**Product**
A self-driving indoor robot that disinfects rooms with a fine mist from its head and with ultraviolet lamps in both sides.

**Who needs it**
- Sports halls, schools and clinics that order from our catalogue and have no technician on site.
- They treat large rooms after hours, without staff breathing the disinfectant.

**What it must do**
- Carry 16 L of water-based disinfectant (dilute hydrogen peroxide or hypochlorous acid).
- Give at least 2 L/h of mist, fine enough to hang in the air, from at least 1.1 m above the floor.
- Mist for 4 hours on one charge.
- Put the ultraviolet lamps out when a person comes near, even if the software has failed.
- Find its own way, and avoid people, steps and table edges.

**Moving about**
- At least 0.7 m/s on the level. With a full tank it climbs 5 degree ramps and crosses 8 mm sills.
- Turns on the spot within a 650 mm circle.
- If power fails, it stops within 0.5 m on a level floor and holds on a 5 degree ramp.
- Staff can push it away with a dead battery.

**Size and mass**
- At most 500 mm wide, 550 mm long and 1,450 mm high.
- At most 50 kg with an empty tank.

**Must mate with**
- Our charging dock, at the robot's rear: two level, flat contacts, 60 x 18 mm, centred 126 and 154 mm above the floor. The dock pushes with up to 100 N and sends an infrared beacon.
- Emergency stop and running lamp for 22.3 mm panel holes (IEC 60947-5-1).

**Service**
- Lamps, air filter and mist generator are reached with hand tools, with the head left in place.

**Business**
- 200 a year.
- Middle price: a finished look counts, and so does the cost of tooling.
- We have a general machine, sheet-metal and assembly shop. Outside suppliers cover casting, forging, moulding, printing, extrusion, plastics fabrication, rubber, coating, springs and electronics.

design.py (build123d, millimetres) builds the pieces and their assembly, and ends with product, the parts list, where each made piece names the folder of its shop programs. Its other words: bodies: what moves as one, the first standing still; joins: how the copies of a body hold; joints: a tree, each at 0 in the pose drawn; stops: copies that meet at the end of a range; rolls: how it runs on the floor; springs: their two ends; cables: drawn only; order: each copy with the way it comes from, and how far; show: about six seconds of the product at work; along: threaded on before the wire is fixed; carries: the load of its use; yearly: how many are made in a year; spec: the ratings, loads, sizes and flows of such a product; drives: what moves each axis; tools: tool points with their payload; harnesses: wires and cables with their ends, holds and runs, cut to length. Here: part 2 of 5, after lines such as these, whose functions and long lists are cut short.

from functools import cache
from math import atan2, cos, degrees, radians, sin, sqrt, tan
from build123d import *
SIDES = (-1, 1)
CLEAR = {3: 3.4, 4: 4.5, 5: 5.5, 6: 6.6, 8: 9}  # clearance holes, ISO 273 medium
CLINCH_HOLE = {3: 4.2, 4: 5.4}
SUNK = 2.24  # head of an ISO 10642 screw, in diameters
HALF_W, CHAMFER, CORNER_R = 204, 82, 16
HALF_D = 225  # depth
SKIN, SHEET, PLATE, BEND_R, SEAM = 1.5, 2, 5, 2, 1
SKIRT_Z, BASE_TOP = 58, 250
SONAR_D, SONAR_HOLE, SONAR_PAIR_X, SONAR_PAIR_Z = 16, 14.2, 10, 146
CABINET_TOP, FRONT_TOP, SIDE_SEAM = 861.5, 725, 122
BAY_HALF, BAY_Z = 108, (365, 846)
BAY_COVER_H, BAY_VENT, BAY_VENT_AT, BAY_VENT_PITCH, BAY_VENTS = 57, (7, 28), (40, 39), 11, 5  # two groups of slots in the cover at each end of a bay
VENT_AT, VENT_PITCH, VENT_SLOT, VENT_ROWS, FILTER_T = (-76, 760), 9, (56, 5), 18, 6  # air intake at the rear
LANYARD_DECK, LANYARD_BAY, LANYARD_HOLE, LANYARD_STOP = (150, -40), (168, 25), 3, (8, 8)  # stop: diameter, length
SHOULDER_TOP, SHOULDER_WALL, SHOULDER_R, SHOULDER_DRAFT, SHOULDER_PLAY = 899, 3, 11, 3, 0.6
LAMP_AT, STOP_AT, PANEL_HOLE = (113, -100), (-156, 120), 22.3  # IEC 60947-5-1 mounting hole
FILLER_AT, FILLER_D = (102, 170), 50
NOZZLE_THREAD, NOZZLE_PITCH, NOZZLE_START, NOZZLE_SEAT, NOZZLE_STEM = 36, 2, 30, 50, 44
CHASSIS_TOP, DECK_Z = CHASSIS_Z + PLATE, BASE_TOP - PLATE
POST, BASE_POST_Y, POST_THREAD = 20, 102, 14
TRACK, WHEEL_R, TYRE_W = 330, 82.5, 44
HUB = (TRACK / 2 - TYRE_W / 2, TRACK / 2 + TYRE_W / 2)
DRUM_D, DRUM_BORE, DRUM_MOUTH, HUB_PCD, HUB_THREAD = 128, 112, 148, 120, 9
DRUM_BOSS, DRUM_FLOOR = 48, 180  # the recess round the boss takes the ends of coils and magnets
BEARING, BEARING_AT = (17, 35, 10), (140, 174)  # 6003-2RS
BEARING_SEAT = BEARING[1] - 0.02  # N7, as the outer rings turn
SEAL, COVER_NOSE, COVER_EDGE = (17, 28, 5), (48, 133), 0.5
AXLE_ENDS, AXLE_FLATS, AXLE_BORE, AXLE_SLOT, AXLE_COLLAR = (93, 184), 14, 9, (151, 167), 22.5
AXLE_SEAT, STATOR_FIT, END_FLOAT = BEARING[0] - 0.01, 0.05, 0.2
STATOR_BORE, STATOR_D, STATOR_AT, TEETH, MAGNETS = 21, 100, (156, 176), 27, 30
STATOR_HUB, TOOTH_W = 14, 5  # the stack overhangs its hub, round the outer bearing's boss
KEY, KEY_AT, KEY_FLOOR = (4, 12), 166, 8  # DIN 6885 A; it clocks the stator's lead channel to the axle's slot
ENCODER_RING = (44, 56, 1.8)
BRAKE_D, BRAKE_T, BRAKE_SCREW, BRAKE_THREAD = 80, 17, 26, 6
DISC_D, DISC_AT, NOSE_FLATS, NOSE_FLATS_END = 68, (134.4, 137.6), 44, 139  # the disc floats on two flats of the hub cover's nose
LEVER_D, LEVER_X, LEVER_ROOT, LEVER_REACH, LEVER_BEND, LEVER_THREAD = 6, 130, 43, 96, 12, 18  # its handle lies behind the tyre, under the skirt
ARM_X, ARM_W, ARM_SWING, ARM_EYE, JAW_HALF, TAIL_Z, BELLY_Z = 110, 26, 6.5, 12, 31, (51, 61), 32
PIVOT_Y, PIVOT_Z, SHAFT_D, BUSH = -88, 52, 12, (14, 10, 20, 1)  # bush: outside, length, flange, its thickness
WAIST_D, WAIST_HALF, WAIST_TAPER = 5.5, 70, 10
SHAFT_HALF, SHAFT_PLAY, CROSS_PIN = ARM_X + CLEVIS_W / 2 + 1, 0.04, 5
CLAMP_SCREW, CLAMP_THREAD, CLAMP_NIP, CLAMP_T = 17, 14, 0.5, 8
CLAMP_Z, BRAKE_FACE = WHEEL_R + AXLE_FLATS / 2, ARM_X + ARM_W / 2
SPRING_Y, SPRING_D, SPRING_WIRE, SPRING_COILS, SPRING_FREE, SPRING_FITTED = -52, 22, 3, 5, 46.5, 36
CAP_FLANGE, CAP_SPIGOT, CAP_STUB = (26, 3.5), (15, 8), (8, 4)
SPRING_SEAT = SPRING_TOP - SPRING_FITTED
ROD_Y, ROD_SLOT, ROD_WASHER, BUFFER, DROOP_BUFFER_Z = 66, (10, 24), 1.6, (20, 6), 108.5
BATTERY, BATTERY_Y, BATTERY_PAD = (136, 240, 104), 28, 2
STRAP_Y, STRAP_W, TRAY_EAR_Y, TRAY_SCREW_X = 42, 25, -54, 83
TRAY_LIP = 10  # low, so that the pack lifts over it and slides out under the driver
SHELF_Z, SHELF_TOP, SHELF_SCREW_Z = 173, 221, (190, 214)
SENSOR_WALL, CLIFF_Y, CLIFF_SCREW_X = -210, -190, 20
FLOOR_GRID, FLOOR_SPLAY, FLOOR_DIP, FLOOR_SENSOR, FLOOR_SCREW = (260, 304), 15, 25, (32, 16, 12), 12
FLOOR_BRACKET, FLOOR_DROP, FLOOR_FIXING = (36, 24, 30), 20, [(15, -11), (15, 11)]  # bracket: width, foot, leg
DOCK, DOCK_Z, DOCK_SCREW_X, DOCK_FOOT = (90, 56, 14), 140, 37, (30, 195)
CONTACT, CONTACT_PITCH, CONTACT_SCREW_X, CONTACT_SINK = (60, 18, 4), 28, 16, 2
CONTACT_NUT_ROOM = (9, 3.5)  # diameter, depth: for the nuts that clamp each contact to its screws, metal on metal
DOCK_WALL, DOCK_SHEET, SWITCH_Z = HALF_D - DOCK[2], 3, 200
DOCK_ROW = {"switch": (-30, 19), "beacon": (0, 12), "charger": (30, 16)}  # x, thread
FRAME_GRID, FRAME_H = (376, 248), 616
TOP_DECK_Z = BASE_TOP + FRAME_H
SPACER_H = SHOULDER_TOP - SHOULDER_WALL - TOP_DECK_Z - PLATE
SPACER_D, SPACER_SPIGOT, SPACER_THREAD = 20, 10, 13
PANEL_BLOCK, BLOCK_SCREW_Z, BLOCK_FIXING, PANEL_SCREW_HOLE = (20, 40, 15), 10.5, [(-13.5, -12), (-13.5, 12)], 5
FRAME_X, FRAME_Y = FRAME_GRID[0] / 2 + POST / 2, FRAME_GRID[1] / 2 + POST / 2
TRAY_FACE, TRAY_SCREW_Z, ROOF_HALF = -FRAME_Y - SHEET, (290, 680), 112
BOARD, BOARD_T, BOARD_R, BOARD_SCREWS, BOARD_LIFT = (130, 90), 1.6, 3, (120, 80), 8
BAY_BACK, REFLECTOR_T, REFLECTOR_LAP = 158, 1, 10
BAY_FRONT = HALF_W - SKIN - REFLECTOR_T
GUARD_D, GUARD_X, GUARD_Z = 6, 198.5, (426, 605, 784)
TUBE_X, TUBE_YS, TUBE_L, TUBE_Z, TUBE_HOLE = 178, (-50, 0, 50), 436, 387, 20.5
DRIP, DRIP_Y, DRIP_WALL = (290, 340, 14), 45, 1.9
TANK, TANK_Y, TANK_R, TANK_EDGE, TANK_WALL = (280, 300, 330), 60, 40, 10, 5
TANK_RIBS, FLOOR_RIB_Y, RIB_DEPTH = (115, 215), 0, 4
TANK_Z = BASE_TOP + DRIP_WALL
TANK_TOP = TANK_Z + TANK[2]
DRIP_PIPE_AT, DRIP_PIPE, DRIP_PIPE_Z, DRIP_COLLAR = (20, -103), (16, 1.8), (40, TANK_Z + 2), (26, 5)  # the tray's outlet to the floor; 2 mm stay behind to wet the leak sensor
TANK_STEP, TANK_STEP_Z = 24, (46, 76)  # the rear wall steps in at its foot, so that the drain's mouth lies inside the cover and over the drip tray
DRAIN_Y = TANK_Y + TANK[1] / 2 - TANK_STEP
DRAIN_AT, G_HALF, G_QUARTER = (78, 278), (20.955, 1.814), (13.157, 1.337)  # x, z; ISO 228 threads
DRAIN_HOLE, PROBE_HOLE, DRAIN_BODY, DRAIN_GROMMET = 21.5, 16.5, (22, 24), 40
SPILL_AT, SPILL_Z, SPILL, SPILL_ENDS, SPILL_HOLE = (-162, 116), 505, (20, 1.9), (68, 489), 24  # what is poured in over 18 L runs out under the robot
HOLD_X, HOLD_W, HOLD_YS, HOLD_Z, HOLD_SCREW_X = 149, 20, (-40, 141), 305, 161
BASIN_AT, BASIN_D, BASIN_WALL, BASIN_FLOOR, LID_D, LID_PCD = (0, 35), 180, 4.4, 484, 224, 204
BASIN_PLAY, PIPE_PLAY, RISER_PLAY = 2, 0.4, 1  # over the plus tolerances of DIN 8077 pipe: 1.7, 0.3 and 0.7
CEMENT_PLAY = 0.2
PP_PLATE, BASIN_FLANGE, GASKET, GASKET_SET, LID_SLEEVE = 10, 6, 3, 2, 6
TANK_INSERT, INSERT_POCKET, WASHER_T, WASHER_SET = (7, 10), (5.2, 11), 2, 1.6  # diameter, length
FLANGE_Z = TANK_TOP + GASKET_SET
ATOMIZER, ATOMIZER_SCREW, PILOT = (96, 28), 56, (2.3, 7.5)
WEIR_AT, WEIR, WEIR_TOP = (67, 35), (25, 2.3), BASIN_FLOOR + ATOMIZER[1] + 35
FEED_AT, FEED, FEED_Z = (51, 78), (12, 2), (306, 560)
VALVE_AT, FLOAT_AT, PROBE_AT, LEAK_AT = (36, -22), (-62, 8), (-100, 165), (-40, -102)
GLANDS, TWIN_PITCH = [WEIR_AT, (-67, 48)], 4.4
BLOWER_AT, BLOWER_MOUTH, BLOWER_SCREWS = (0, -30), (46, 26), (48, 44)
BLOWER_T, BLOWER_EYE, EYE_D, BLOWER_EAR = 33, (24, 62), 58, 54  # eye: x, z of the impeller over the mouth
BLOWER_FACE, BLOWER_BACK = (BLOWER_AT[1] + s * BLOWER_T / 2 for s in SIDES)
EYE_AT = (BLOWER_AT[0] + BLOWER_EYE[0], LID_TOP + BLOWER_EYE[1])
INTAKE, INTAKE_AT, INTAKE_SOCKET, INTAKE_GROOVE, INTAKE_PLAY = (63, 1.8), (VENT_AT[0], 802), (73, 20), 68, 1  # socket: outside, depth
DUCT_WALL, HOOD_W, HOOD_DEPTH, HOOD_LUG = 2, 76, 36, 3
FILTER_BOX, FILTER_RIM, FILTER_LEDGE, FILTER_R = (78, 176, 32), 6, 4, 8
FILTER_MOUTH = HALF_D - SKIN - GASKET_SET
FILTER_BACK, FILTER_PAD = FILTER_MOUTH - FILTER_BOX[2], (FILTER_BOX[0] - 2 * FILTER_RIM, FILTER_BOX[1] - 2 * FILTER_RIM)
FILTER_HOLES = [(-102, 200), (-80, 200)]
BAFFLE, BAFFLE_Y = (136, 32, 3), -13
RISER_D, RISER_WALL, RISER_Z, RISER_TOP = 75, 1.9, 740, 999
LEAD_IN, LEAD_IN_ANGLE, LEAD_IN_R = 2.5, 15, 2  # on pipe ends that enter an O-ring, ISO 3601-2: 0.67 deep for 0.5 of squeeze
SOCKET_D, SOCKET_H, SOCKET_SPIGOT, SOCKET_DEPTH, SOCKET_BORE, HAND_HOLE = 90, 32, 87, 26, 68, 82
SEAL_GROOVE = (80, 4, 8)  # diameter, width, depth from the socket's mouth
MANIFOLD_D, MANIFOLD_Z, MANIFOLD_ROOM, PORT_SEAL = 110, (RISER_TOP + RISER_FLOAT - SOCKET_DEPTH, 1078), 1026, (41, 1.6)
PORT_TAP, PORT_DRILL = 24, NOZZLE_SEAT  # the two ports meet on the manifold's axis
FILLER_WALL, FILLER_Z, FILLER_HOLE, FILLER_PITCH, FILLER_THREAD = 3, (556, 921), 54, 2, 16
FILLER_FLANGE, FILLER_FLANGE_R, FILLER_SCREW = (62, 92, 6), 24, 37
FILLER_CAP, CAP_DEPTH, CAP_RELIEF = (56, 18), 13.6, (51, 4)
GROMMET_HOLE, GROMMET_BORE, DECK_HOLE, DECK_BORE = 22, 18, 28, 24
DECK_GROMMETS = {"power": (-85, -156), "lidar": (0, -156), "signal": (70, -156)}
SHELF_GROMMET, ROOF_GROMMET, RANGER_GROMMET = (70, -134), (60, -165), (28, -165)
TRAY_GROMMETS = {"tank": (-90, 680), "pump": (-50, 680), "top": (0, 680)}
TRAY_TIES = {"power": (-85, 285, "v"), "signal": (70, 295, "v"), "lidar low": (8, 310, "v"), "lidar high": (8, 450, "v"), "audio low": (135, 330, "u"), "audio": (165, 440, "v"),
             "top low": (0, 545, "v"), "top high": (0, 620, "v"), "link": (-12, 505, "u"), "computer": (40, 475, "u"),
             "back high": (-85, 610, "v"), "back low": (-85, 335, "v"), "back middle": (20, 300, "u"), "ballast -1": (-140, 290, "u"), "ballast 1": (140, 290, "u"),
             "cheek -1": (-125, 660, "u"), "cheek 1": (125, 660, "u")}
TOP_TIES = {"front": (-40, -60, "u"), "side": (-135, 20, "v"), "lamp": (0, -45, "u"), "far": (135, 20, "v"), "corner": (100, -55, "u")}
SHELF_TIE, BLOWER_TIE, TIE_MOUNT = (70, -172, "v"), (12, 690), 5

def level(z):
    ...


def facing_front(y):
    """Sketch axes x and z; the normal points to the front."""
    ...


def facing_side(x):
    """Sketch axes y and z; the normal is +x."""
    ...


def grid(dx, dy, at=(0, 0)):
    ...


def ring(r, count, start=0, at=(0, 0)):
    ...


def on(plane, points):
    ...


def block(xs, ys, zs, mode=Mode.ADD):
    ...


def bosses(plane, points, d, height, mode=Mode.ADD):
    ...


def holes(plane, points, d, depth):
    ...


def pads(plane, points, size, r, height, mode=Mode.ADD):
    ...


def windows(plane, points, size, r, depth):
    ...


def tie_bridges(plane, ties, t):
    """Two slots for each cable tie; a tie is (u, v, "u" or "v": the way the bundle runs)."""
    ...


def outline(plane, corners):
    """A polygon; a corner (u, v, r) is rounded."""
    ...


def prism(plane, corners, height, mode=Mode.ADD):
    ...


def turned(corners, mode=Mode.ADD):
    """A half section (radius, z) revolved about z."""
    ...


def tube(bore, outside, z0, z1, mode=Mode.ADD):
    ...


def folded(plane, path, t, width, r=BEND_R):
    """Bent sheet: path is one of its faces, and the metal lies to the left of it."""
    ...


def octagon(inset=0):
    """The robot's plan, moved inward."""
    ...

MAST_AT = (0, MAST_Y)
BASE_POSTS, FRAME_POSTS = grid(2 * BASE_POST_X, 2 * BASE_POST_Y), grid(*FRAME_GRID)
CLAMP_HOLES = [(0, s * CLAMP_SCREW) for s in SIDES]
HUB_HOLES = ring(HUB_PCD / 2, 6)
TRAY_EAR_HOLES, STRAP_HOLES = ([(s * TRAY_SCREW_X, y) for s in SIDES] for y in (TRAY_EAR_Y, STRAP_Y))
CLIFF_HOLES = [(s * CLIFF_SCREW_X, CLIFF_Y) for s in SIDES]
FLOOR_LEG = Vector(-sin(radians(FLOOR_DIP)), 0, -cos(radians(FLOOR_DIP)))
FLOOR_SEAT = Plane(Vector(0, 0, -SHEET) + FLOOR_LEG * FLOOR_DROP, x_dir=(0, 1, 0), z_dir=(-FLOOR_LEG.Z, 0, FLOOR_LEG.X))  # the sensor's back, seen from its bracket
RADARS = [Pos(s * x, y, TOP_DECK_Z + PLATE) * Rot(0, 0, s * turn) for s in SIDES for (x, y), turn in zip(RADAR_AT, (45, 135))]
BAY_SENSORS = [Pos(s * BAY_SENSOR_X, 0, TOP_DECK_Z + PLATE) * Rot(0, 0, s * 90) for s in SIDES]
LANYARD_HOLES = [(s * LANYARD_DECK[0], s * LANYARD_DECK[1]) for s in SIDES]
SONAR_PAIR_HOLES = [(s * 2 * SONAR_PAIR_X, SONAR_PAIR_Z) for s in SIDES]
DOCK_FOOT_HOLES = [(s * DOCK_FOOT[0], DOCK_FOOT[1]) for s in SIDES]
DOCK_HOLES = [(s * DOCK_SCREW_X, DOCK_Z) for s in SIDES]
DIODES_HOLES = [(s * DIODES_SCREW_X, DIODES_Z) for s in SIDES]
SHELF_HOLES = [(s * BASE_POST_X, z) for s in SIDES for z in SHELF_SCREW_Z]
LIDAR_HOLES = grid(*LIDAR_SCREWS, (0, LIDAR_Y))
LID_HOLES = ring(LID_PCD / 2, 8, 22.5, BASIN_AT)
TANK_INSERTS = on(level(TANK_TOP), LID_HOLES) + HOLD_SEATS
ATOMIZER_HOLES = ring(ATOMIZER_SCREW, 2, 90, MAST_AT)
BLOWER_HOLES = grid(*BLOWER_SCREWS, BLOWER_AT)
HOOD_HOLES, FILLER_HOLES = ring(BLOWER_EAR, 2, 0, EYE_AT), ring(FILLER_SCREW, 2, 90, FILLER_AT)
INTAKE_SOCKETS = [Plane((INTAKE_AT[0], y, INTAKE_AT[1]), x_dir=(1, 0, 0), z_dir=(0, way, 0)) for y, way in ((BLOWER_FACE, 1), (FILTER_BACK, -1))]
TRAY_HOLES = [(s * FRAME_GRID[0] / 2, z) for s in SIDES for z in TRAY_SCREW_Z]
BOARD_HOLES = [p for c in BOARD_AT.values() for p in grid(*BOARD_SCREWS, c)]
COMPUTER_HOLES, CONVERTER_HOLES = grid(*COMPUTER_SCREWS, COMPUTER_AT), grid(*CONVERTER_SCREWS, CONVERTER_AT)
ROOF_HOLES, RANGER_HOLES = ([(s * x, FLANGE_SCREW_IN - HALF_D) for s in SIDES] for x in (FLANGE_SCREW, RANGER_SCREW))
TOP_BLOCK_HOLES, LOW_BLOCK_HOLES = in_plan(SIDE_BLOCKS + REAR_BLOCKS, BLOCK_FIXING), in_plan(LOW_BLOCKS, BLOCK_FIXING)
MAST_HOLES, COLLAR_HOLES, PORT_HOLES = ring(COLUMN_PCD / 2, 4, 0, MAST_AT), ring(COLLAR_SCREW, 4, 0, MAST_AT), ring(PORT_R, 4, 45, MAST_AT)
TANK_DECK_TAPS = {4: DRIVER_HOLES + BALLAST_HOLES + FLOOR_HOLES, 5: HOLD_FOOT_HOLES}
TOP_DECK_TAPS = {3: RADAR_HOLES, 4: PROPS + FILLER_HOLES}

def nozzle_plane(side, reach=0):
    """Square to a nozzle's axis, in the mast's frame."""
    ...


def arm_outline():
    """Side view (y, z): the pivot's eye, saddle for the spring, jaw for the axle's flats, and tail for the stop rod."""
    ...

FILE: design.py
def make_swing_arm():
    with BuildPart() as p:
        prism(facing_side(-ARM_W / 2), arm_outline(), ARM_W)
        holes(facing_side(-ARM_W / 2), [(PIVOT_Y, PIVOT_Z)], SHAFT_D, ARM_W)
        chamfer([e for e in p.edges().filter_by(GeomType.CIRCLE) if e.is_closed], 0.5)
        holes(facing_side(-ARM_W / 2), ring(BRAKE_SCREW, 2, 0, (0, WHEEL_R)), CLEAR[4], ARM_W)
        holes(level(CLAMP_Z - CLAMP_NIP), CLAMP_HOLES, 6, -CLAMP_THREAD)
        holes(level(CLAMP_Z - CLAMP_NIP), CLAMP_HOLES, 5, -CLAMP_THREAD - 3)
        holes(level(TAIL_Z[0]), [(0, ROD_Y)], 8, TAIL_Z[1] - TAIL_Z[0])
        holes(level(SPRING_SEAT), [(0, SPRING_Y)], SPRING_D + 0.6, 5)
        holes(level(PIVOT_Z - ARM_EYE), [(0, PIVOT_Y)], CROSS_PIN, 2 * ARM_EYE)
    return p.part


def make_axle_clamp():
    with BuildPart() as p:
        pads(level(0), [(0, 0)], (ARM_W - 1, 2 * CLAMP_SCREW + 18), 3, CLAMP_T)
        holes(level(0), CLAMP_HOLES, CLEAR[6], CLAMP_T)
    return p.part


def make_cross_shaft():
    """Hardened and tempered. Each end turns in the bushes of its clevis and is pinned to its arm. The waist twists between them: 335 MPa with the arms at opposite stops."""
    r = (SHAFT_D - SHAFT_PLAY) / 2
    half = [(WAIST_D / 2, WAIST_HALF), (r, WAIST_HALF + WAIST_TAPER), (r, SHAFT_HALF - 1), (r - 1, SHAFT_HALF), (0, SHAFT_HALF)]
    with BuildPart() as p:
        turned([(x, -z) for x, z in half[::-1]] + half)
        holes(facing_side(-SHAFT_D), [(0, s * ARM_X) for s in SIDES], CROSS_PIN, 2 * SHAFT_D)
    return p.part


def make_release_lever():
    """In the axle's frame, along x. It screws into the brake's cam; pressed down, it latches with the brake free."""
    with BuildPart() as p:
        with BuildLine(Plane.XZ) as path:
            FilletPolyline((LEVER_ROOT, LEVER_X), (LEVER_REACH, LEVER_X), (LEVER_REACH, HUB[1]), radius=LEVER_BEND)
        with BuildSketch(facing_side(LEVER_ROOT)):
            with Locations((0, LEVER_X)):
                Circle(LEVER_D / 2)
        sweep(path=path.line)
    return p.part


def make_spring():
    with BuildPart() as p:
        tube(SPRING_D - 2 * SPRING_WIRE, SPRING_D, 0, SPRING_FITTED)
    return p.part


def spring_cap_outline():
    r, flange, stub, top = CAP_SPIGOT[0] / 2, CAP_FLANGE[0] / 2, CAP_STUB[0] / 2, CAP_FLANGE[1] + CAP_STUB[1]
    return [(r - 1, -CAP_SPIGOT[1]), (r, 1 - CAP_SPIGOT[1]), (r, 0), (flange, 0), (flange, CAP_FLANGE[1]), (stub, CAP_FLANGE[1]), (stub, top - 1), (stub - 1, top)]


def make_spring_cap():
    with BuildPart() as p:
        shape = spring_cap_outline()
        turned([(0, shape[0][1]), *shape, (0, shape[-1][1])])
    return p.part


def axle_outline(stock=0):
    """Ground seats: g6 for the bearings, which stop against the shoulders, and a press fit for the stator."""
    r, seat, collar = AXLE_SEAT / 2 + stock, (STATOR_BORE + STATOR_FIT) / 2 + stock, AXLE_COLLAR / 2
    inner, outer = BEARING_AT[0] + BEARING[2], BEARING_AT[1] - END_FLOAT
    return [(r - 0.6, AXLE_ENDS[0]), (r, AXLE_ENDS[0] + 1.5), (r, inner), (collar, inner), (collar, STATOR_AT[0]), (seat, STATOR_AT[0]), (seat, outer - 1), (seat - 0.4, outer),
            (r, outer), (r, AXLE_ENDS[1] - 1), (r - 0.5, AXLE_ENDS[1])]


AXLE_GRIP = (ARM_X - ARM_W / 2 - 0.1, ARM_X + ARM_W / 2 + 0.1)


def make_axle():
    """x is up. The leads drop through the slot and leave by the bore."""
    with BuildPart() as p:
        turned([(0, AXLE_ENDS[0]), *axle_outline(), (0, AXLE_ENDS[1])])
        holes(level(AXLE_ENDS[0]), [(0, 0)], AXLE_BORE, AXLE_SLOT[1] - AXLE_ENDS[0])
        windows(facing_side(0), [(0, sum(AXLE_SLOT) / 2)], (AXLE_BORE - 1, AXLE_SLOT[1] - AXLE_SLOT[0]), AXLE_BORE, 15)
        windows(facing_side(-KEY_FLOOR), [(0, KEY_AT)], KEY, KEY[0], -KEY[0])
        for s in SIDES:
            block((s * AXLE_FLATS / 2, s * 10), (-10, 10), AXLE_GRIP, Mode.SUBTRACT)
    return p.part


def drum_bore():
    """From the mouth inward; the bearing's shoulder touches the outer ring only."""
    r, seat, floor = DRUM_BORE / 2, BEARING_SEAT / 2, BEARING_AT[1]
    return [(r + 0.5, DRUM_MOUTH), (r, DRUM_MOUTH + 0.5), (r, floor), (seat + 0.5, floor), (seat, floor + 0.5), (seat, floor + BEARING[2]), (14, floor + BEARING[2]), (14, floor + BEARING[2] + 1)]


def make_drum():
    r = DRUM_D / 2
    with BuildPart() as p:
        turned([*drum_bore(), (0, drum_bore()[-1][1]), (0, HUB[1]), (r - 1, HUB[1]), (r, HUB[1] - 1), (r, DRUM_MOUTH)])
        tube(DRUM_BOSS, DRUM_BORE, BEARING_AT[1], DRUM_FLOOR, Mode.SUBTRACT)
        holes(level(DRUM_MOUTH), HUB_HOLES, 3, HUB_THREAD)
        holes(level(DRUM_MOUTH), HUB_HOLES, 2.5, HUB_THREAD + 2)
    return p.part


def hub_cover_outline():
    nose, spigot, face = COVER_NOSE[0] / 2, (DRUM_BORE - 0.05) / 2, BEARING_AT[0] + BEARING[2]
    pilot, lip, rim = (ENCODER_RING[0] - 0.05) / 2, face + ENCODER_RING[2], DRUM_D / 2 - 0.5
    return [(nose - 1, COVER_NOSE[1]), (nose, COVER_NOSE[1] + 1), (nose, HUB[0] - 3), (nose + 3, HUB[0]), (rim - COVER_EDGE, HUB[0]), (rim, HUB[0] + COVER_EDGE), (rim, DRUM_MOUTH),
            (spigot, DRUM_MOUTH), (spigot, face - 0.5), (spigot - 0.5, face), (pilot, face), (pilot, lip - 0.3), (pilot - 0.3, lip)]


def hub_cover_bore():
    seat, face = BEARING_SEAT / 2, BEARING_AT[0] + BEARING[2] + ENCODER_RING[2]
    return [(seat + 0.5, face), (seat, face - 0.5), (seat, BEARING_AT[0]), (SEAL[1] / 2, BEARING_AT[0]), (SEAL[1] / 2, COVER_NOSE[1] + 0.5), (SEAL[1] / 2 + 0.5, COVER_NOSE[1])]


def make_hub_cover():
    with BuildPart() as p:
        turned(hub_cover_outline() + hub_cover_bore())
        holes(level(HUB[0]), HUB_HOLES, CLEAR[3], DRUM_MOUTH - HUB[0])
        for s in SIDES:
            block((s * NOSE_FLATS / 2, s * COVER_NOSE[0]), (-COVER_NOSE[0], COVER_NOSE[0]), (COVER_NOSE[1], NOSE_FLATS_END), Mode.SUBTRACT)
    return p.part


def make_battery_tray():
    half, end, ear = BATTERY[0] / 2, BATTERY[1] / 2 + SKIN + 0.5, TRAY_SCREW_X + 9
    with BuildPart() as p:
        folded(facing_side(-half), [(BATTERY_Y - end, TRAY_LIP), (BATTERY_Y - end, 0), (BATTERY_Y + end, 0), (BATTERY_Y + end, TRAY_LIP)], SKIN, 2 * half)
        pads(level(0), [(0, TRAY_EAR_Y), (0, STRAP_Y)], (2 * ear, STRAP_W), 4, SKIN)
        holes(level(0), TRAY_EAR_HOLES + STRAP_HOLES, CLEAR[5], SKIN)
    return p.part


def make_battery_strap():
    half, top, ear = BATTERY[0] / 2 + 0.5, BATTERY[2] + BATTERY_PAD - 0.3, TRAY_SCREW_X + 9
    with BuildPart() as p:
        folded(facing_front(STRAP_W / 2), [(-ear, 0), (-half, 0), (-half, top), (half, top), (half, 0), (ear, 0)], SKIN, STRAP_W)
        holes(level(0), [(x, 0) for x, _ in STRAP_HOLES], CLINCH_HOLE[4], SKIN)
    return p.part


def make_battery_pad():
    with BuildPart() as p:
        pads(level(0), [(0, 0)], (BATTERY[0] - 16, STRAP_W), 2, BATTERY_PAD)
    return p.part


def make_sensor_bracket():
    with BuildPart() as p:
        folded(facing_side(-30), [(SENSOR_WALL, SONAR_PAIR_Z + 14), (SENSOR_WALL, CHASSIS_TOP), (CLIFF_Y + 14, CHASSIS_TOP)], SHEET, 60)
        holes(level(CHASSIS_TOP), CLIFF_HOLES, CLEAR[4], SHEET)
        holes(level(CHASSIS_TOP), [(0, CLIFF_Y)], 14, SHEET)
        holes(facing_front(SENSOR_WALL), SONAR_PAIR_HOLES, CLEAR[3], -SHEET)
        windows(facing_front(SENSOR_WALL), [(0, SONAR_PAIR_Z)], (20, 12), 2, -SHEET)
    return p.part


def make_floor_bracket():
    """It hangs under the tank deck, above the lidar's plane; the sensor looks along x and downward."""
    width, foot, leg = FLOOR_BRACKET
    with BuildPart() as p:
        folded(facing_front(width / 2), [(leg * FLOOR_LEG.X, leg * FLOOR_LEG.Z - SHEET), (0, -SHEET), (foot, -SHEET)], SHEET, width)
        holes(level(0), FLOOR_FIXING, CLEAR[4], -SHEET)
        holes(FLOOR_SEAT, ring(FLOOR_SCREW, 2), CLEAR[3], -SHEET)
        windows(FLOOR_SEAT, [(0, 0)], (13, 10), 2, -SHEET)
    return p.part


def make_lidar_shelf():
    back, half = -BASE_POST_Y - POST / 2, HALF_W - 3
    with BuildPart() as p:
        folded(facing_side(-half), [(-HALF_D, SHELF_Z), (back, SHELF_Z), (back, SHELF_TOP)], SHEET, 2 * half)
        prism(level(SHELF_Z), octagon(3), SHELF_TOP - SHELF_Z, Mode.INTERSECT)
        holes(facing_front(back), SHELF_HOLES, CLEAR[4], SHEET)
        holes(level(SHELF_Z), LIDAR_HOLES, CLEAR[3], SHEET)
        holes(level(SHELF_Z), [SHELF_GROMMET], GROMMET_HOLE, SHEET)
        tie_bridges(level(SHELF_Z), [SHELF_TIE], SHEET)
    return p.part


def make_dock_bracket():
    half = DOCK[0] / 2 + 2
    with BuildPart() as p:
        folded(facing_side(-half), [(DOCK_FOOT[1] - 10, CHASSIS_TOP), (DOCK_WALL, CHASSIS_TOP), (DOCK_WALL, SWITCH_Z + 20)], DOCK_SHEET, 2 * half, r=DOCK_SHEET)
        holes(level(CHASSIS_TOP), DOCK_FOOT_HOLES, CLINCH_HOLE[4], DOCK_SHEET)
        holes(facing_front(DOCK_WALL), DOCK_HOLES, CLEAR[4], DOCK_SHEET)
        holes(facing_front(DOCK_WALL), DIODES_HOLES, CLEAR[3], DOCK_SHEET)
        for x, d in DOCK_ROW.values():
            holes(facing_front(DOCK_WALL), [(x, SWITCH_Z)], d + 0.3, DOCK_SHEET)
        windows(facing_front(DOCK_WALL), [(0, DOCK_Z)], (56, 50), 4, DOCK_SHEET)
    return p.part


def make_dock_block():
    """z points to the dock."""
    with BuildPart() as p:
        pads(level(0), [(0, 0)], DOCK[:2], 6, DOCK[2])
        windows(level(DOCK[2]), [(0, s * CONTACT_PITCH / 2) for s in SIDES], (CONTACT[0] + 0.6, CONTACT[1] + 0.6), 4.3, -CONTACT_SINK)
        holes(level(0), grid(2 * CONTACT_SCREW_X, CONTACT_PITCH), CLEAR[4], DOCK[2])
        holes(level(DOCK[2] - CONTACT_SINK), grid(2 * CONTACT_SCREW_X, CONTACT_PITCH), CONTACT_NUT_ROOM[0], -CONTACT_NUT_ROOM[1])
        holes(level(0), ring(DOCK_SCREW_X, 2), 4, DOCK[2])
    return p.part


def make_dock_contact():
    with BuildPart() as p:
        pads(level(0), [(0, 0)], CONTACT[:2], 4, CONTACT[2])
        with Locations(*on(level(CONTACT[2]), ring(CONTACT_SCREW_X, 2))):
            CounterSinkHole(CLEAR[4] / 2, SUNK * 4 / 2, CONTACT[2], 90)
    return p.part


# ---------------------------------------------------------------- frame

def make_tank_deck():
    """Its edge leaves a slit for the panels' hook strips."""
    with BuildPart() as p:
        prism(level(0), octagon(2 * SKIN + 1.2), PLATE)
        for d, points in TANK_DECK_TAPS.items():
            holes(level(0), points, d, PLATE)
        for points, d in ((BASE_POSTS, 6), (FRAME_POSTS, 5), (LOW_BLOCK_HOLES, 4)):
            holes(level(0), points, CLEAR[d], PLATE)
        holes(level(0), [*DECK_GROMMETS.values(), DRIP_PIPE_AT], DECK_HOLE, PLATE)
        holes(level(0), [SPILL_AT], SPILL_HOLE, PLATE)
    return p.part


def make_top_deck():
    with BuildPart() as p:
        prism(level(0), octagon(HALF_W - FRAME_X), PLATE)
        notch = [(HALF_W, -HALF_D), (HALF_W, -FRAME_Y), (145, -FRAME_Y, 5), (145, -78, 10)]  # for screen and lamp
        prism(level(0), notch + [(-c[0], *c[1:]) for c in notch[::-1]], PLATE, Mode.SUBTRACT)
        for d, points in TOP_DECK_TAPS.items():
            holes(level(0), points, d, PLATE)
        for points, d in ((FRAME_POSTS + MAST_HOLES, CLEAR[5]), (TOP_BLOCK_HOLES + FILTER_HOLES, CLEAR[4]), ([MAST_AT], RISER_D + 5), ([FILLER_AT], FILLER_HOLE), ([STOP_AT], 36)):
            holes(level(0), points, d, PLATE)
        windows(level(0), [(s * 100, 45) for s in SIDES], (36, 120), 12, PLATE)
        tie_bridges(level(0), TOP_TIES.values(), PLATE)
        for s, (x, y) in zip(SIDES, LANYARD_HOLES):  # a keyhole, from which the lanyard unhooks
            windows(level(0), [(x - s * 6, y)], (16, PLATE), PLATE, PLATE)
            holes(level(0), [(x - s * 14, y)], LANYARD_STOP[0] + 2, PLATE)
    return p.part


def post_section():
    """20 x 20 profile with four 6 mm slots."""
    half = [(3.1, 10), (3.1, 8.2), (5.5, 8.2), (5.5, 6.7), (2.8, 4)]
    with BuildSketch() as s:
        RectangleRounded(POST, POST, 1.5)
        with PolarLocations(0, 4):
            Polygon(*half[::-1], *[(-x, y) for x, y in half], align=None, mode=Mode.SUBTRACT)
        Circle(4.2 / 2, mode=Mode.SUBTRACT)
    return s.sketch


def make_frame_post():
    with BuildPart() as p:
        extrude(post_section(), FRAME_H)
        for z, way in ((0, 1), (FRAME_H, -1)):
            holes(level(z), [(0, 0)], 5, way * POST_THREAD)
    return p.part


def make_panel_block():
    """x points outward; z = 0 lies on its deck."""
    deep, long, high = PANEL_BLOCK
    with BuildPart() as p:
        block((-deep, 0), (-long / 2, long / 2), (0, high))
        holes(level(0), BLOCK_FIXING, 4, high)
        holes(facing_side(0), [(0, BLOCK_SCREW_Z)], 4, -deep)
    return p.part


def mast_spacer_outline():
    r, top = SPACER_SPIGOT / 2, SPACER_H + SHOULDER_WALL
    return [(r - 0.5, top), (r, top - 0.5), (r, SPACER_H), (SPACER_D / 2, SPACER_H), (SPACER_D / 2, 0)]


def make_mast_spacer():
    """Its spigot passes the shoulder, so that the mast is clamped metal to metal."""
    top = SPACER_H + SHOULDER_WALL
    with BuildPart() as p:
        turned([(4.2 / 2, top), *mast_spacer_outline(), (4.2 / 2, 0)])
        for z, way in ((0, 1), (top, -1)):
            holes(level(z), [(0, 0)], 5, way * SPACER_THREAD)
    return p.part


def make_electronics_tray():
    """Its top folds forward as a drip roof, which also carries the front shell."""
    face, roof = facing_front(-FRAME_Y), FRONT_TOP - SKIN
    with BuildPart() as p:
        folded(facing_side(-ROOF_HALF), [(-FRAME_Y, roof - 20), (-FRAME_Y, roof), (6 - HALF_D, roof)], SHEET, 2 * ROOF_HALF)
        pads(face, [(0, (BASE_TOP + roof) / 2)], (2 * FRAME_X - 2, roof - BASE_TOP - 16), 4, SHEET)
        for points, d in ((TRAY_HOLES, CLEAR[5]), (BOARD_HOLES, CLINCH_HOLE[3]), (COMPUTER_HOLES + CONVERTER_HOLES, CLINCH_HOLE[4]), (list(TRAY_GROMMETS.values()), GROMMET_HOLE)):
            holes(face, points, d, SHEET)
        tie_bridges(face, TRAY_TIES.values(), SHEET)
        holes(level(roof), ROOF_HOLES + RANGER_HOLES, CLINCH_HOLE[4], -SHEET)
        holes(level(roof), [ROOF_GROMMET, RANGER_GROMMET], GROMMET_HOLE, -SHEET)
    return p.part


# ---------------------------------------------------------------- lamp bays

BAY_BACK_HALF = BAY_HALF - (BAY_FRONT - BAY_BACK)


def bay_half_width(x):
    """Between the reflector's slanted faces."""
    return BAY_BACK_HALF + x - BAY_BACK - REFLECTOR_T * sqrt(2)


def make_reflector():
    half = [(BAY_FRONT, SIDE_SEAM - 1.5), (BAY_FRONT, BAY_HALF), (BAY_BACK, BAY_BACK_HALF)]
    with BuildPart() as p:
        folded(level(BAY_Z[0] - REFLECTOR_LAP), half + [(x, -y) for x, y in half[::-1]], REFLECTOR_T, BAY_Z[1] - BAY_Z[0] + REFLECTOR_LAP + SKIN)
    return p.part


def make_bay_end():
    half = [(x, bay_half_width(x), r) for x, r in ((BAY_FRONT, 1), (BAY_BACK + REFLECTOR_T, 3))]
    with BuildPart() as p:
        prism(level(0), half + [(x, -y, r) for x, y, r in half[::-1]], SKIN)
        holes(level(0), [(TUBE_X, y) for y in TUBE_YS], TUBE_HOLE, SKIN)
        holes(level(0), [LANYARD_BAY], LANYARD_HOLE, SKIN)
    return p.part


def make_bay_cover():
    """It stands on a bay's end plate before the lamps' caps; y = 0 is that edge."""
    with BuildPart() as p:
        pads(level(-SHEET / 2), [(0, BAY_COVER_H / 2)], (2 * bay_half_width(BAY_FRONT - SHEET), BAY_COVER_H), 1, SHEET)
        slots = [(s * BAY_VENT_AT[0] + BAY_VENT_PITCH * (k - (BAY_VENTS - 1) / 2), BAY_VENT_AT[1]) for s in SIDES for k in range(BAY_VENTS)]
        windows(level(-SHEET / 2), slots, BAY_VENT, BAY_VENT[0] / 2, SHEET)
    return p.part

def make_guard_bar():
    """Mitred to the reflector."""
    with BuildPart() as p:
        Cylinder(GUARD_D / 2, 2 * BAY_HALF)
        for s in SIDES:
            split(bisect_by=Plane((0, 0, s * bay_half_width(GUARD_X)), z_dir=(-1, 0, s)), keep=Keep.BOTTOM)
    return p.part


# ---------------------------------------------------------------- air intake

def make_air_filter():
    """It lies in the filter box's mouth, and lifts out once the rear cover is off."""
    with BuildPart() as p:
        pads(level(0), [(0, 0)], (FILTER_PAD[0] + 1, FILTER_PAD[1] + 1), FILTER_R - FILTER_RIM + 0.5, FILTER_T)
    return p.part


def make_filter_gasket():
    with BuildPart() as p:
        pads(level(0), [(0, 0)], FILTER_BOX[:2], FILTER_R, GASKET)
        windows(level(0), [(0, 0)], FILTER_PAD, FILTER_R - FILTER_RIM, GASKET)
    return p.part


def intake_socket(plane):
    """A push-fit socket for the intake pipe, with a lead-in and an O-ring's groove, standing on a duct's wall."""
    r, outside, depth = (INTAKE[0] + INTAKE_PLAY) / 2, INTAKE_SOCKET[0] / 2, INTAKE_SOCKET[1]
    z0, z1 = socket_groove(depth, -1)
    half = [(r, 0), (outside, 0), (outside, depth), (r + 1, depth), (r, depth - 2), (r, z1), (INTAKE_GROOVE / 2, z1), (INTAKE_GROOVE / 2, z0), (r, z0)]
    revolve(outline(Plane(plane.origin, x_dir=plane.x_dir, z_dir=-plane.y_dir), half), Axis(plane.origin, plane.z_dir))
    holes(plane, [(0, 0)], INTAKE[0] - 2 * INTAKE[1], -DUCT_WALL)


def make_filter_box():
    """It hangs from the top deck on two bosses, and the rear cover closes on its gasket."""
    mouth, (w, h, depth), pocket = facing_front(FILTER_MOUTH), FILTER_BOX, FILTER_T - GASKET_SET
    with BuildPart() as p:
        pads(mouth, [VENT_AT], (w, h), FILTER_R, depth)
        bosses(level(TOP_DECK_Z), FILTER_HOLES, 10, VENT_AT[1] - TOP_DECK_Z)
        holes(level(TOP_DECK_Z), FILTER_HOLES, 5, -9)
        windows(mouth, [VENT_AT], FILTER_PAD, FILTER_R - FILTER_RIM, pocket)
        windows(mouth, [VENT_AT], (FILTER_PAD[0] - 2 * FILTER_LEDGE, FILTER_PAD[1] - 2 * FILTER_LEDGE), 2, pocket + DUCT_WALL)
        windows(mouth.offset(pocket + DUCT_WALL), [VENT_AT], (w - 2 * DUCT_WALL, h - 2 * DUCT_WALL), FILTER_R - DUCT_WALL, depth - pocket - 2 * DUCT_WALL)
        intake_socket(INTAKE_SOCKETS[1])
    return p.part


def make_intake_pipe():
    return push_fit_pipe(*INTAKE, FILTER_BACK - BLOWER_FACE - 2 * INTAKE_PLAY)


def make_inlet_hood():
    """It turns the air from the pipe into the blower's eye; two screws hold it there, on a bed of silicone."""
    face = facing_front(BLOWER_FACE)
    with BuildPart() as p:
        pads(face, [EYE_AT], (2 * BLOWER_EAR + 12, 16), 6, HOOD_LUG)
        for inset, mode in ((0, Mode.ADD), (DUCT_WALL, Mode.SUBTRACT)):
            with BuildSketch(face.offset(inset)):
                SlotCenterPoint((Vector(EYE_AT) + Vector(INTAKE_AT)) / 2, INTAKE_AT, HOOD_W - 2 * inset)
            extrude(amount=HOOD_DEPTH - 2 * inset, mode=mode)
        holes(face, [EYE_AT], EYE_D, DUCT_WALL)
        holes(face, HOOD_HOLES, CLEAR[3], HOOD_LUG)
        intake_socket(INTAKE_SOCKETS[0])
    return p.part


# ---------------------------------------------------------------- liquid and mist

def drip_body(inset, extra=0):
    """The tray as a solid, with 4 degrees of draft."""
    with BuildPart() as p:
        for z in (inset, DRIP[2] + extra):
            grow = z * tan(radians(4)) - inset
            with BuildSketch(level(z)):
                RectangleRounded(DRIP[0] + 2 * grow, DRIP[1] + 2 * grow, TANK_R + 5 + grow)
        loft(ruled=True)
        fillet(p.edges().group_by(Axis.Z)[0], 6 - inset)
    return p.part


DRIP_OUTLET = (DRIP_PIPE_AT[0], DRIP_PIPE_AT[1] - DRIP_Y)


def make_drip_tray():
    with BuildPart() as p:
        add(drip_body(0))
        add(drip_body(DRIP_WALL, 1), mode=Mode.SUBTRACT)
        holes(level(0), [DRIP_OUTLET], DRIP_PIPE[0] + CEMENT_PLAY, DRIP_WALL)
    return p.part


def make_drip_pipe():
    return pipe(*DRIP_PIPE, DRIP_PIPE_Z[1] - DRIP_PIPE_Z[0])


def make_drip_collar():
    """Cemented to the pipe and under the tray, it lies in a hole of the deck."""
    with BuildPart() as p:
        bosses(level(0), [(0, 0)], *DRIP_COLLAR)
        holes(level(0), [(0, 0)], DRIP_PIPE[0] + CEMENT_PLAY, DRIP_COLLAR[1])
    return p.part


def tank_body(inset):
    """Two grooves round it and one across its floor stiffen it."""
    rows = [(inset, 0, TANK_STEP), (TANK_STEP_Z[0] + inset / 3, 0, TANK_STEP), (TANK_STEP_Z[1] + inset / 3, 0, 0),
            *[(z + dz, deep, 0) for z in TANK_RIBS for dz, deep in ((-20, 0), (-8, RIB_DEPTH), (8, RIB_DEPTH), (20, 0))], (TANK[2] - inset, 0, 0)]
    with BuildPart() as p:
        for z, deep, step in rows:
            with BuildSketch(level(TANK_Z + z)):
                with Locations((0, TANK_Y - step / 2)):
                    RectangleRounded(TANK[0] - 2 * (inset + deep), TANK[1] - step - 2 * (inset + deep), TANK_R - inset - deep)
        loft(ruled=True)
        rims = p.edges().group_by(Axis.Z)
        fillet(rims[0] + rims[-1], TANK_EDGE - inset)
        prism(facing_side(-TANK[0]), [(FLOOR_RIB_Y + dy, TANK_Z + inset + dz) for dy, dz in ((-32, -RIB_DEPTH), (-8, RIB_DEPTH), (8, RIB_DEPTH), (32, -RIB_DEPTH))], 2 * TANK[0], Mode.SUBTRACT)
    return p.part


TANK_OPENINGS = [(BASIN_AT, BASIN_D + 2 * BASIN_PLAY), (FILLER_AT, FILLER_HOLE)]


def make_tank():
    """The inserts are screwed into blind pockets: the wall closes over each as a boss, so no screw reaches the liquid."""
    boss, depth = INSERT_POCKET[0] / 2 + TANK_WALL, INSERT_POCKET[1] + TANK_WALL
    with BuildPart() as p:
        add(tank_body(0))
        add(tank_body(TANK_WALL), mode=Mode.SUBTRACT)
        for seat in map(Plane, TANK_INSERTS):
            section = Plane(seat.origin, x_dir=seat.x_dir, z_dir=seat.y_dir)
            revolve(outline(section, [(0, 1), (boss, 1), (boss, depth, TANK_WALL), (0, depth)]), Axis(seat.origin, seat.z_dir))
            holes(seat, [(0, 0)], INSERT_POCKET[0], -INSERT_POCKET[1])
        for at, d in TANK_OPENINGS + [(PROBE_AT, PROBE_HOLE)]:
            holes(level(TANK_TOP), [at], d, -TANK_WALL - 1)
        holes(facing_front(DRAIN_Y), [DRAIN_AT], DRAIN_HOLE, TANK_WALL + 1)
        holes(facing_side(-TANK[0] / 2), [(SPILL_AT[1], SPILL_Z)], DRAIN_HOLE, TANK_WALL + 1)
    return p.part


def make_tank_strap():
    """Cranked over the drip tray's rim; its slots take the moulding's scatter in height and width."""
    side, screw_z = TANK[0] / 2, HOLD_Z - BASE_TOP
    with BuildPart() as p:
        folded(facing_front(HOLD_W / 2), [(side, screw_z + 10), (side, 38), (HOLD_X, 22), (HOLD_X, 0), (HOLD_SCREW_X + 8, 0)], SKIN, HOLD_W)
        fillet(p.edges().filter_by(Axis.Z).group_by(Axis.X)[-1], 9)
        windows(facing_side(side), [(0, screw_z)], (CLEAR[4], CLEAR[4] + 4), CLEAR[4], SKIN)
        windows(level(0), [(HOLD_SCREW_X, 0)], (CLEAR[5] + 3, CLEAR[5]), CLEAR[5], SKIN)
    return p.part


def lid_ring(bore, t):
    with BuildPart() as p:
        bosses(level(0), [BASIN_AT], LID_D, t)
        holes(level(0), LID_HOLES, LID_SLEEVE + 1, t)
        if bore:
            holes(level(0), [BASIN_AT], bore, t)
    return p.part


def make_lid_gasket():
    return lid_ring(BASIN_D + BASIN_PLAY, GASKET)


def make_basin_flange():
    """It lies on the pipe's end and is welded from inside, so the pipe's tolerance needs no fit."""
    return lid_ring(BASIN_D - 2 * BASIN_WALL, BASIN_FLANGE)


def make_lid():
    with BuildPart() as p:
        add(lid_ring(0, PP_PLATE))
        for points, d in (([MAST_AT], SOCKET_SPIGOT), (GLANDS, 16), ([FLOAT_AT], 10)):
            holes(level(0), points, d, PP_PLATE)
        windows(level(0), [BLOWER_AT], BLOWER_MOUTH, 5, PP_PLATE)
        holes(level(PP_PLATE), BLOWER_HOLES, PILOT[0], -PILOT[1])
    return p.part


def pipe(d, t, length):
    with BuildPart() as p:
        tube(d - 2 * t, d, 0, length)
    return p.part


def lead_in(d, end, way):
    """The taper on a pipe's end, from its tip inward."""
    return [(d / 2 - LEAD_IN * tan(radians(LEAD_IN_ANGLE)), end), (d / 2, end + way * LEAD_IN, LEAD_IN_R)]


def push_fit_pipe(d, t, length):
    """Both ends are tapered, so that it goes into its seals either way round."""
    with BuildPart() as p:
        turned([(d / 2 - t, 0), *lead_in(d, 0, 1), *lead_in(d, length, -1)[::-1], (d / 2 - t, length)])
    return p.part


def make_basin_wall():
    return pipe(BASIN_D, BASIN_WALL, FLANGE_Z - BASIN_FLOOR)


def make_overflow_pipe():
    return pipe(*WEIR, WEIR_TOP - BASIN_FLOOR + PP_PLATE + 4)


def make_feed_pipe():
    return pipe(*FEED, FEED_Z[1] - FEED_Z[0])


def make_spill_pipe():
    return pipe(*SPILL, SPILL_ENDS[1] - SPILL_ENDS[0])


def make_riser():
    return push_fit_pipe(RISER_D, RISER_WALL, RISER_TOP - RISER_Z)


def make_filler_pipe():
    """Its mouth is threaded M50 x 2 for the cap."""
    with BuildPart() as p:
        add(pipe(FILLER_D, FILLER_WALL, FILLER_Z[1] - FILLER_Z[0]))
        chamfer(p.edges().group_by(Axis.Z)[-1].sort_by(SortBy.RADIUS)[-1], 1)
    return p.part


def make_filler_flange():
    """Welded round the filler pipe and screwed to the top deck, it takes the cap's torque and a canister's weight."""
    with BuildPart() as p:
        pads(level(0), [(0, 0)], FILLER_FLANGE[:2], FILLER_FLANGE_R, FILLER_FLANGE[2])
        holes(level(0), [(0, 0)], FILLER_D + PIPE_PLAY, FILLER_FLANGE[2])
        holes(level(0), ring(FILLER_SCREW, 2, 90), CLEAR[4], FILLER_FLANGE[2])
    return p.part


def make_basin_floor():
    with BuildPart() as p:
        bosses(level(0), [BASIN_AT], BASIN_D, PP_PLATE)
        for at, d in ((WEIR_AT, WEIR[0] + PIPE_PLAY), (FEED_AT, FEED[0] + PIPE_PLAY), (VALVE_AT, G_QUARTER[0])):
            holes(level(0), [at], d, PP_PLATE)
        holes(level(PP_PLATE), ATOMIZER_HOLES, PILOT[0], -PILOT[1])
    return p.part


def make_baffle():
    w, h, t = BAFFLE
    with BuildPart() as p:
        prism(level(0), [(-w / 2, 0), (-w / 2, -h, 5), (w / 2, -h, 5), (w / 2, 0)], t)
    return p.part


def socket_bore(mouth, way, end):
    """A push-fit socket for 75 mm pipe, from its mouth inward."""
    r = (RISER_D + RISER_PLAY) / 2
    return [(r + 1, mouth), (r, mouth + way * 2), (r, mouth + way * SOCKET_DEPTH), (SOCKET_BORE / 2, mouth + way * SOCKET_DEPTH), (SOCKET_BORE / 2, end)]


def socket_groove(mouth, way):
    return sorted(mouth + way * (SEAL_GROOVE[2] + s * SEAL_GROOVE[1] / 2) for s in SIDES)


def riser_socket_outline():
    spigot, r = SOCKET_SPIGOT / 2 - 0.05, SOCKET_D / 2
    return [(spigot - 0.8, -PP_PLATE), (spigot, 0.8 - PP_PLATE), (spigot, 0), (r, 0), (r, SOCKET_H - 7), (r + 0.7, SOCKET_H - 6), (r + 0.7, SOCKET_H - 4), (r - 1, SOCKET_H)]


def make_riser_socket():
    """A beaded spigot for the hose, right over the atomizer: with rear cover and hose off, the discs are wiped or changed through it."""
    with BuildPart() as p:
        turned([*riser_socket_outline(), (HAND_HOLE / 2, SOCKET_H), (HAND_HOLE / 2, -PP_PLATE)])
    return p.part


def manifold_outline():
    z0, z1, r = *MANIFOLD_Z, MANIFOLD_D / 2
    return [(SOCKET_D / 2 - 1, z0), (SOCKET_D / 2, z0 + 1), (SOCKET_D / 2, z0 + 20), (r, z0 + 30), (r, z1 - 14), (r - 14, z1)]


def make_manifold():
    with BuildPart() as p:
        turned([*manifold_outline(), (0, MANIFOLD_Z[1]), (0, MANIFOLD_ROOM), *socket_bore(MANIFOLD_Z[0], 1, MANIFOLD_ROOM)[::-1]])
        tube(SOCKET_BORE, SEAL_GROOVE[0], *socket_groove(MANIFOLD_Z[0], 1), Mode.SUBTRACT)
        for s in SIDES:
            seat = nozzle_plane(s, NOZZLE_SEAT)
            for d, depth in ((NOZZLE_STEM + 2, 40), (PORT_SEAL[0], -PORT_SEAL[1]), (NOZZLE_THREAD, -PORT_TAP), (NOZZLE_THREAD - NOZZLE_PITCH, -PORT_DRILL)):
                holes(seat, [(0, 0)], d, depth)
    return p.part


def filler_cap_outline():
    r, top = FILLER_CAP[0] / 2, FILLER_CAP[1]
    return [(r - 2, top), (r, top - 2), (r, 0)]


def make_filler_cap():
    """Knurled, and tapped M50 x 2; its liner lies captive in the thread's relief."""
    with BuildPart() as p:
        turned([(0, FILLER_CAP[1]), *filler_cap_outline(), (FILLER_D / 2 + 0.5, 0), (FILLER_D / 2, 0.5), (FILLER_D / 2, CAP_DEPTH), (0, CAP_DEPTH)])
        holes(level(CAP_DEPTH), [(0, 0)], CAP_RELIEF[0], -CAP_RELIEF[1])
    return p.part


# ---------------------------------------------------------------- circuit boards

POWER_LINK = ["+12V", "GND", "ENABLE", "PRECHARGE", "STOP_SENSE", "DRIVE_SENSE", "MIST_SENSE"]
MIST_LINK = ["GND", "ATOMIZER", "UV", "PUMP", "VALVE", "BLOWER", "ARM", "LEVEL", "ALARM", "CLEAR", "UV_SENSE"]
CAN = ["CANH", "CANL", "GND"]
FLOOR_LEADS = {f"floor{k}": ["+5V", "GND", f"FLOOR{k}"] for k in range(1, 5)}
REAR_LEADS = {"sonar5": ["+5V", "GND", "SONAR5"], "sonar6": ["+5V", "GND", "SONAR6"], "beacon": ["+5V", "GND", "BEACON_A", "BEACON_B"], "rear_bumper": ["REAR_BUMPER", "GND"], "pack": CAN}
GUARDS = [f"J{k + 12}" for k in range(len(RADARS + BAY_SENSORS))]
GUARD_CHAIN = ["+24V_AUX", *[f"CLEAR{k + 1}" for k in range(len(GUARDS))]]  # through the contacts of the four presence sensors and the two bay sensors
BOARD_PINS = {  # the nets of each socket, from pin 1 on
    "Power board": {"J1": ["GND", "BAT"], "J3": ["GND", "+24V_SAFE"], "J4": ["GND", "+24V_FEED"], "J5": ["+12V", "GND"], "J6": POWER_LINK, "J7": ["+24V_LOGIC", "STOP"]},
    "Control board": {"J1": POWER_LINK, "J2": [*CAN, "HALT"], "J3": ["+5V", "GND", "TRIGGER", "ECHO"], "J4": ["+5V", "GND", "SONAR1"], "J5": ["+5V", "GND", "SONAR2"],
                      "J6": ["+5V", "GND", "CLIFF"], "J7": ["BUMPER", "GND"], "J8": ["+5V", "GND", "SONAR3"], "J9": ["+5V", "GND", "SONAR4"], "J10": ["+12V", "LAMP_LOW"],
                      "J11": MIST_LINK, "J12": ["TX", "RX", "GND"], "J14": sum(FLOOR_LEADS.values(), []), "J15": sum(REAR_LEADS.values(), []), "J16": ["HALT", "GND"]},
    "Mist board": {"J1": ["GND", "+24V_MIST"], "J2": MIST_LINK, "J3": ["+24V_ATOMIZER", "ATOMIZER_LOW"], "J4": ["+24V_UV", "UV_LOW"], "J5": ["+24V_UV", "UV_LOW"],
                   "J6": ["+24V_AUX", "PUMP_LOW"], "J7": ["+24V_AUX", "VALVE_LOW"], "J8": ["+24V_AUX", "BLOWER_LOW"], "J9": ["FULL", "LOW", "GND"], "J10": ["DRY", "GND"], "J11": ["LEAK", "GND"],
                   **{ref: ["+24V_AUX", "GND", *GUARD_CHAIN[k:k + 2]] for k, ref in enumerate(GUARDS)}},
}


def bare_board():
    with BuildPart() as p:
        pads(level(0), [(0, 0)], BOARD, BOARD_R, BOARD_T)
        holes(level(0), grid(*BOARD_SCREWS), 3.2, BOARD_T)
    return p.part


def make_power_board():
    return bare_board()


def make_control_board():
    return bare_board()


def make_mist_board():
    return bare_board()


# ---------------------------------------------------------------- standard parts

def hexagon(z, flats, height, mode=Mode.ADD):
    with BuildSketch(level(z)) as s:
        RegularPolygon(flats / 2, 6, major_radius=False)
    extrude(s.sketch, height, dir=(0, 0, 1), mode=mode)


@cache
def screw(head, d, length):
    """head: "button" (ISO 7380), "cap" (ISO 4762) or "sunk" (ISO 10642)."""
    r, tip = d / 2, [(0, -length), (0.38 * d, -length), (d / 2, 0.12 * d - length)]
    with BuildPart() as p:
        if head == "button":
            wide, top = {3: 5.7, 4: 7.6, 5: 9.5, 6: 10.5}[d] / 2, 0.55 * d
            turned([*tip, (r, 0), (wide, 0), (wide, 0.1 * d), (0.88 * wide, 0.24 * d), (0.39 * d, top), (0, top)])
        elif head == "cap":
            wide, top = {3: 5.5, 4: 7, 5: 8.5, 6: 10, 8: 13}[d] / 2, d
            turned([*tip, (r, 0), (wide, 0), (wide, 0.9 * d), (wide - 0.1 * d, top), (0, top)])
        else:
            top = 0
            turned([*tip, (r, r - SUNK * r), (SUNK * r, 0), (0, 0)])
        hexagon(top, (0.8 if head == "cap" else 0.62) * d, -0.4 * d, Mode.SUBTRACT)
    return p.part


@cache
def nut(d, flats, height):
    with BuildPart() as p:
        hexagon(0, flats, height)
        holes(level(0), [(0, 0)], d, height)
    return p.part


@cache
def sleeve(bore, outside, z0, z1):
    with BuildPart() as p:
        tube(bore, outside, z0, z1)
    return p.part


@cache
def o_ring(bore, cord):
    with BuildPart() as p:
        Torus((bore + cord) / 2, cord / 2)
    return p.part


def grommet(bore, hole, t, lip=1.5):
    with BuildPart() as p:
        turned([(bore / 2, -2, 1), (hole / 2 + lip, -2, 1.5), (hole / 2 + lip, 0), (hole / 2, 0), (hole / 2, t), (hole / 2 + lip, t), (hole / 2 + lip, t + 2, 1.5), (bore / 2, t + 2, 1)])
    return p.part


def make_drain_grommet():
    """A blind grommet, pulled out to plug the drain hose in."""
    r = DRAIN_GROMMET / 2
    with BuildPart() as p:
        turned([(0, -2), (r + 2, -2, 1.5), (r + 2, 0), (r, 0), (r, SKIN), (r + 1.5, SKIN), (r + 1.5, SKIN + 2, 1.5), (r - 3, SKIN + 2), (r - 3, 0), (0, 0)])
    return p.part


def make_tapping_screw():
    with BuildPart() as p:
        turned([(0, -9.5), (0.3, -9.5), (1.45, -7.2), (1.45, 0), (2.75, 0), (2.75, 1.4), (1.8, 2.4), (0, 2.4)])
    return p.part


def make_tank_insert():
    d, length = TANK_INSERT
    with BuildPart() as p:
        turned([(2, 0), (2, -length), (d / 2 - 1, -length), (d / 2, 2 - length), (d / 2, 0)])
    return p.part


def make_clinch_nut():
    with BuildPart() as p:
        tube(4, CLINCH_HOLE[4], -0.9, 0)
        tube(4, 7.9, 0, 2)
    return p.part


def make_slot_nut():
    """z = 0 is the post's face; the slot runs along y."""
    half = [(2.95, -0.3), (2.95, -1.8), (5, -1.8), (5, -3.3), (3.2, -5.1)]
    with BuildPart() as p:
        prism(facing_front(5), half + [(-x, z) for x, z in half[::-1]], 10)
        holes(level(0), [(0, 0)], 5, -6)
    return p.part


def make_shoulder_buffer():
    with BuildPart() as p:
        turned([(0, -10), (2, -10), (2, 0), (7.5, 0), (7.5, SPACER_H, 1.5), (0, SPACER_H)])
    return p.part


def make_key():
    with BuildPart() as p:
        pads(facing_side(-KEY_FLOOR), [(0, KEY_AT)], KEY, KEY[0], -KEY[0])
    return p.part


def make_bush():
    bore, r = (SHAFT_D + 0.03) / 2, (BUSH[0] + 0.03) / 2
    with BuildPart() as p:
        turned([(bore, -BUSH[1]), (r - 0.4, -BUSH[1]), (r, 0.8 - BUSH[1]), (r, 0), (BUSH[2] / 2, 0), (BUSH[2] / 2, BUSH[3]), (bore, BUSH[3])])
    return p.part


def cable_gland(ways, d):
    """Its seal is drawn tight, with a hole for each cable."""
    with BuildPart() as p:
        turned([(0, -8), (8, -8), (8, 0), (7.6, 0), (7.6, 5.5), (10.6, 5.5), (10.6, 19), (7.6, 25), (0, 25)])
        hexagon(0, 19, 3.5)
        holes(level(-8), [(0, 0)], 9, 18)
        holes(level(20), [(0, 0)], 9, 5)
        holes(level(10), ways, d, 10)
    return p.part


def hose_clip(d):
    """The worm's housing stands at +x, with its screw toward the rear."""
    with BuildPart() as p:
        tube(d - 0.8, d + 0.6, -4.5, 4.5)
        block((d / 2, d / 2 + 9), (-8, 8), (-5.5, 5.5))
        bosses(facing_front(8), [(d / 2 + 5, 0)], 7, -7)
    return p.part


def make_tie_mount():
    """The bundle runs along x."""
    with BuildPart() as p:
        pads(level(0), [(0, 0)], (19, 19), 2, 1.2)
        block((-5, 5), (-3, 3), (0, TIE_MOUNT))
        block((-3, 3), (-3, 3), (1.2, TIE_MOUNT - 1.2), Mode.SUBTRACT)
    return p.part


# ---------------------------------------------------------------- bought units; sockets are drawn where a plug goes in

def make_tyre():
    with BuildPart() as p:
        turned([(DRUM_D / 2 + 0.05, HUB[0]), (WHEEL_R, HUB[0], 8), (WHEEL_R, HUB[1], 8), (DRUM_D / 2 + 0.05, HUB[1])])
        for s in SIDES:
            tube(2 * WHEEL_R - 4, 2 * WHEEL_R + 2, TRACK / 2 + s * 6 - 1, TRACK / 2 + s * 6 + 1, Mode.SUBTRACT)
    return p.part


def make_stator():
    z0, z1 = STATOR_AT
    hub_end = z0 + STATOR_HUB
    with BuildPart() as p:
        tube(STATOR_BORE, 58, z0, hub_end)
        tube(58, 68, z0, z1)
        for a, b in ((z0, z0 + 5), (hub_end - 5, hub_end)):
            tube(32, 58, a, b, Mode.SUBTRACT)
        block((0, 20), (-4, 4), (z0, z0 + 5), Mode.SUBTRACT)  # channel for the leads
        block((-KEY_FLOOR - KEY[0] - 0.3, 0), (-KEY[0] / 2, KEY[0] / 2), STATOR_AT, Mode.SUBTRACT)
        with BuildSketch(level(z0)):
            Circle(STATOR_D / 2)
            Circle(STATOR_D / 2 - 2, mode=Mode.SUBTRACT)
            with PolarLocations(STATOR_D / 2, TEETH, 180 / TEETH):
                Rectangle(8, 2, mode=Mode.SUBTRACT)
            with PolarLocations(41, TEETH):
                Rectangle(16, TOOTH_W)
        extrude(amount=z1 - z0)
        with BuildSketch(level(z0 - 2.5)):  # coils
            with PolarLocations(41, TEETH):
                Rectangle(11, 7.4)
        extrude(amount=z1 - z0 + 5)
    return p.part


def make_magnet_ring():
    with BuildPart() as p:
        tube(DRUM_BORE - 6, DRUM_BORE - 0.1, STATOR_AT[0] - 2, STATOR_AT[1] + 2)
        with BuildSketch(level(STATOR_AT[0] - 1)):
            with PolarLocations(STATOR_D / 2 + 2, MAGNETS):
                Rectangle(3, 9.6)
        extrude(amount=STATOR_AT[1] - STATOR_AT[0] + 2)
    return p.part
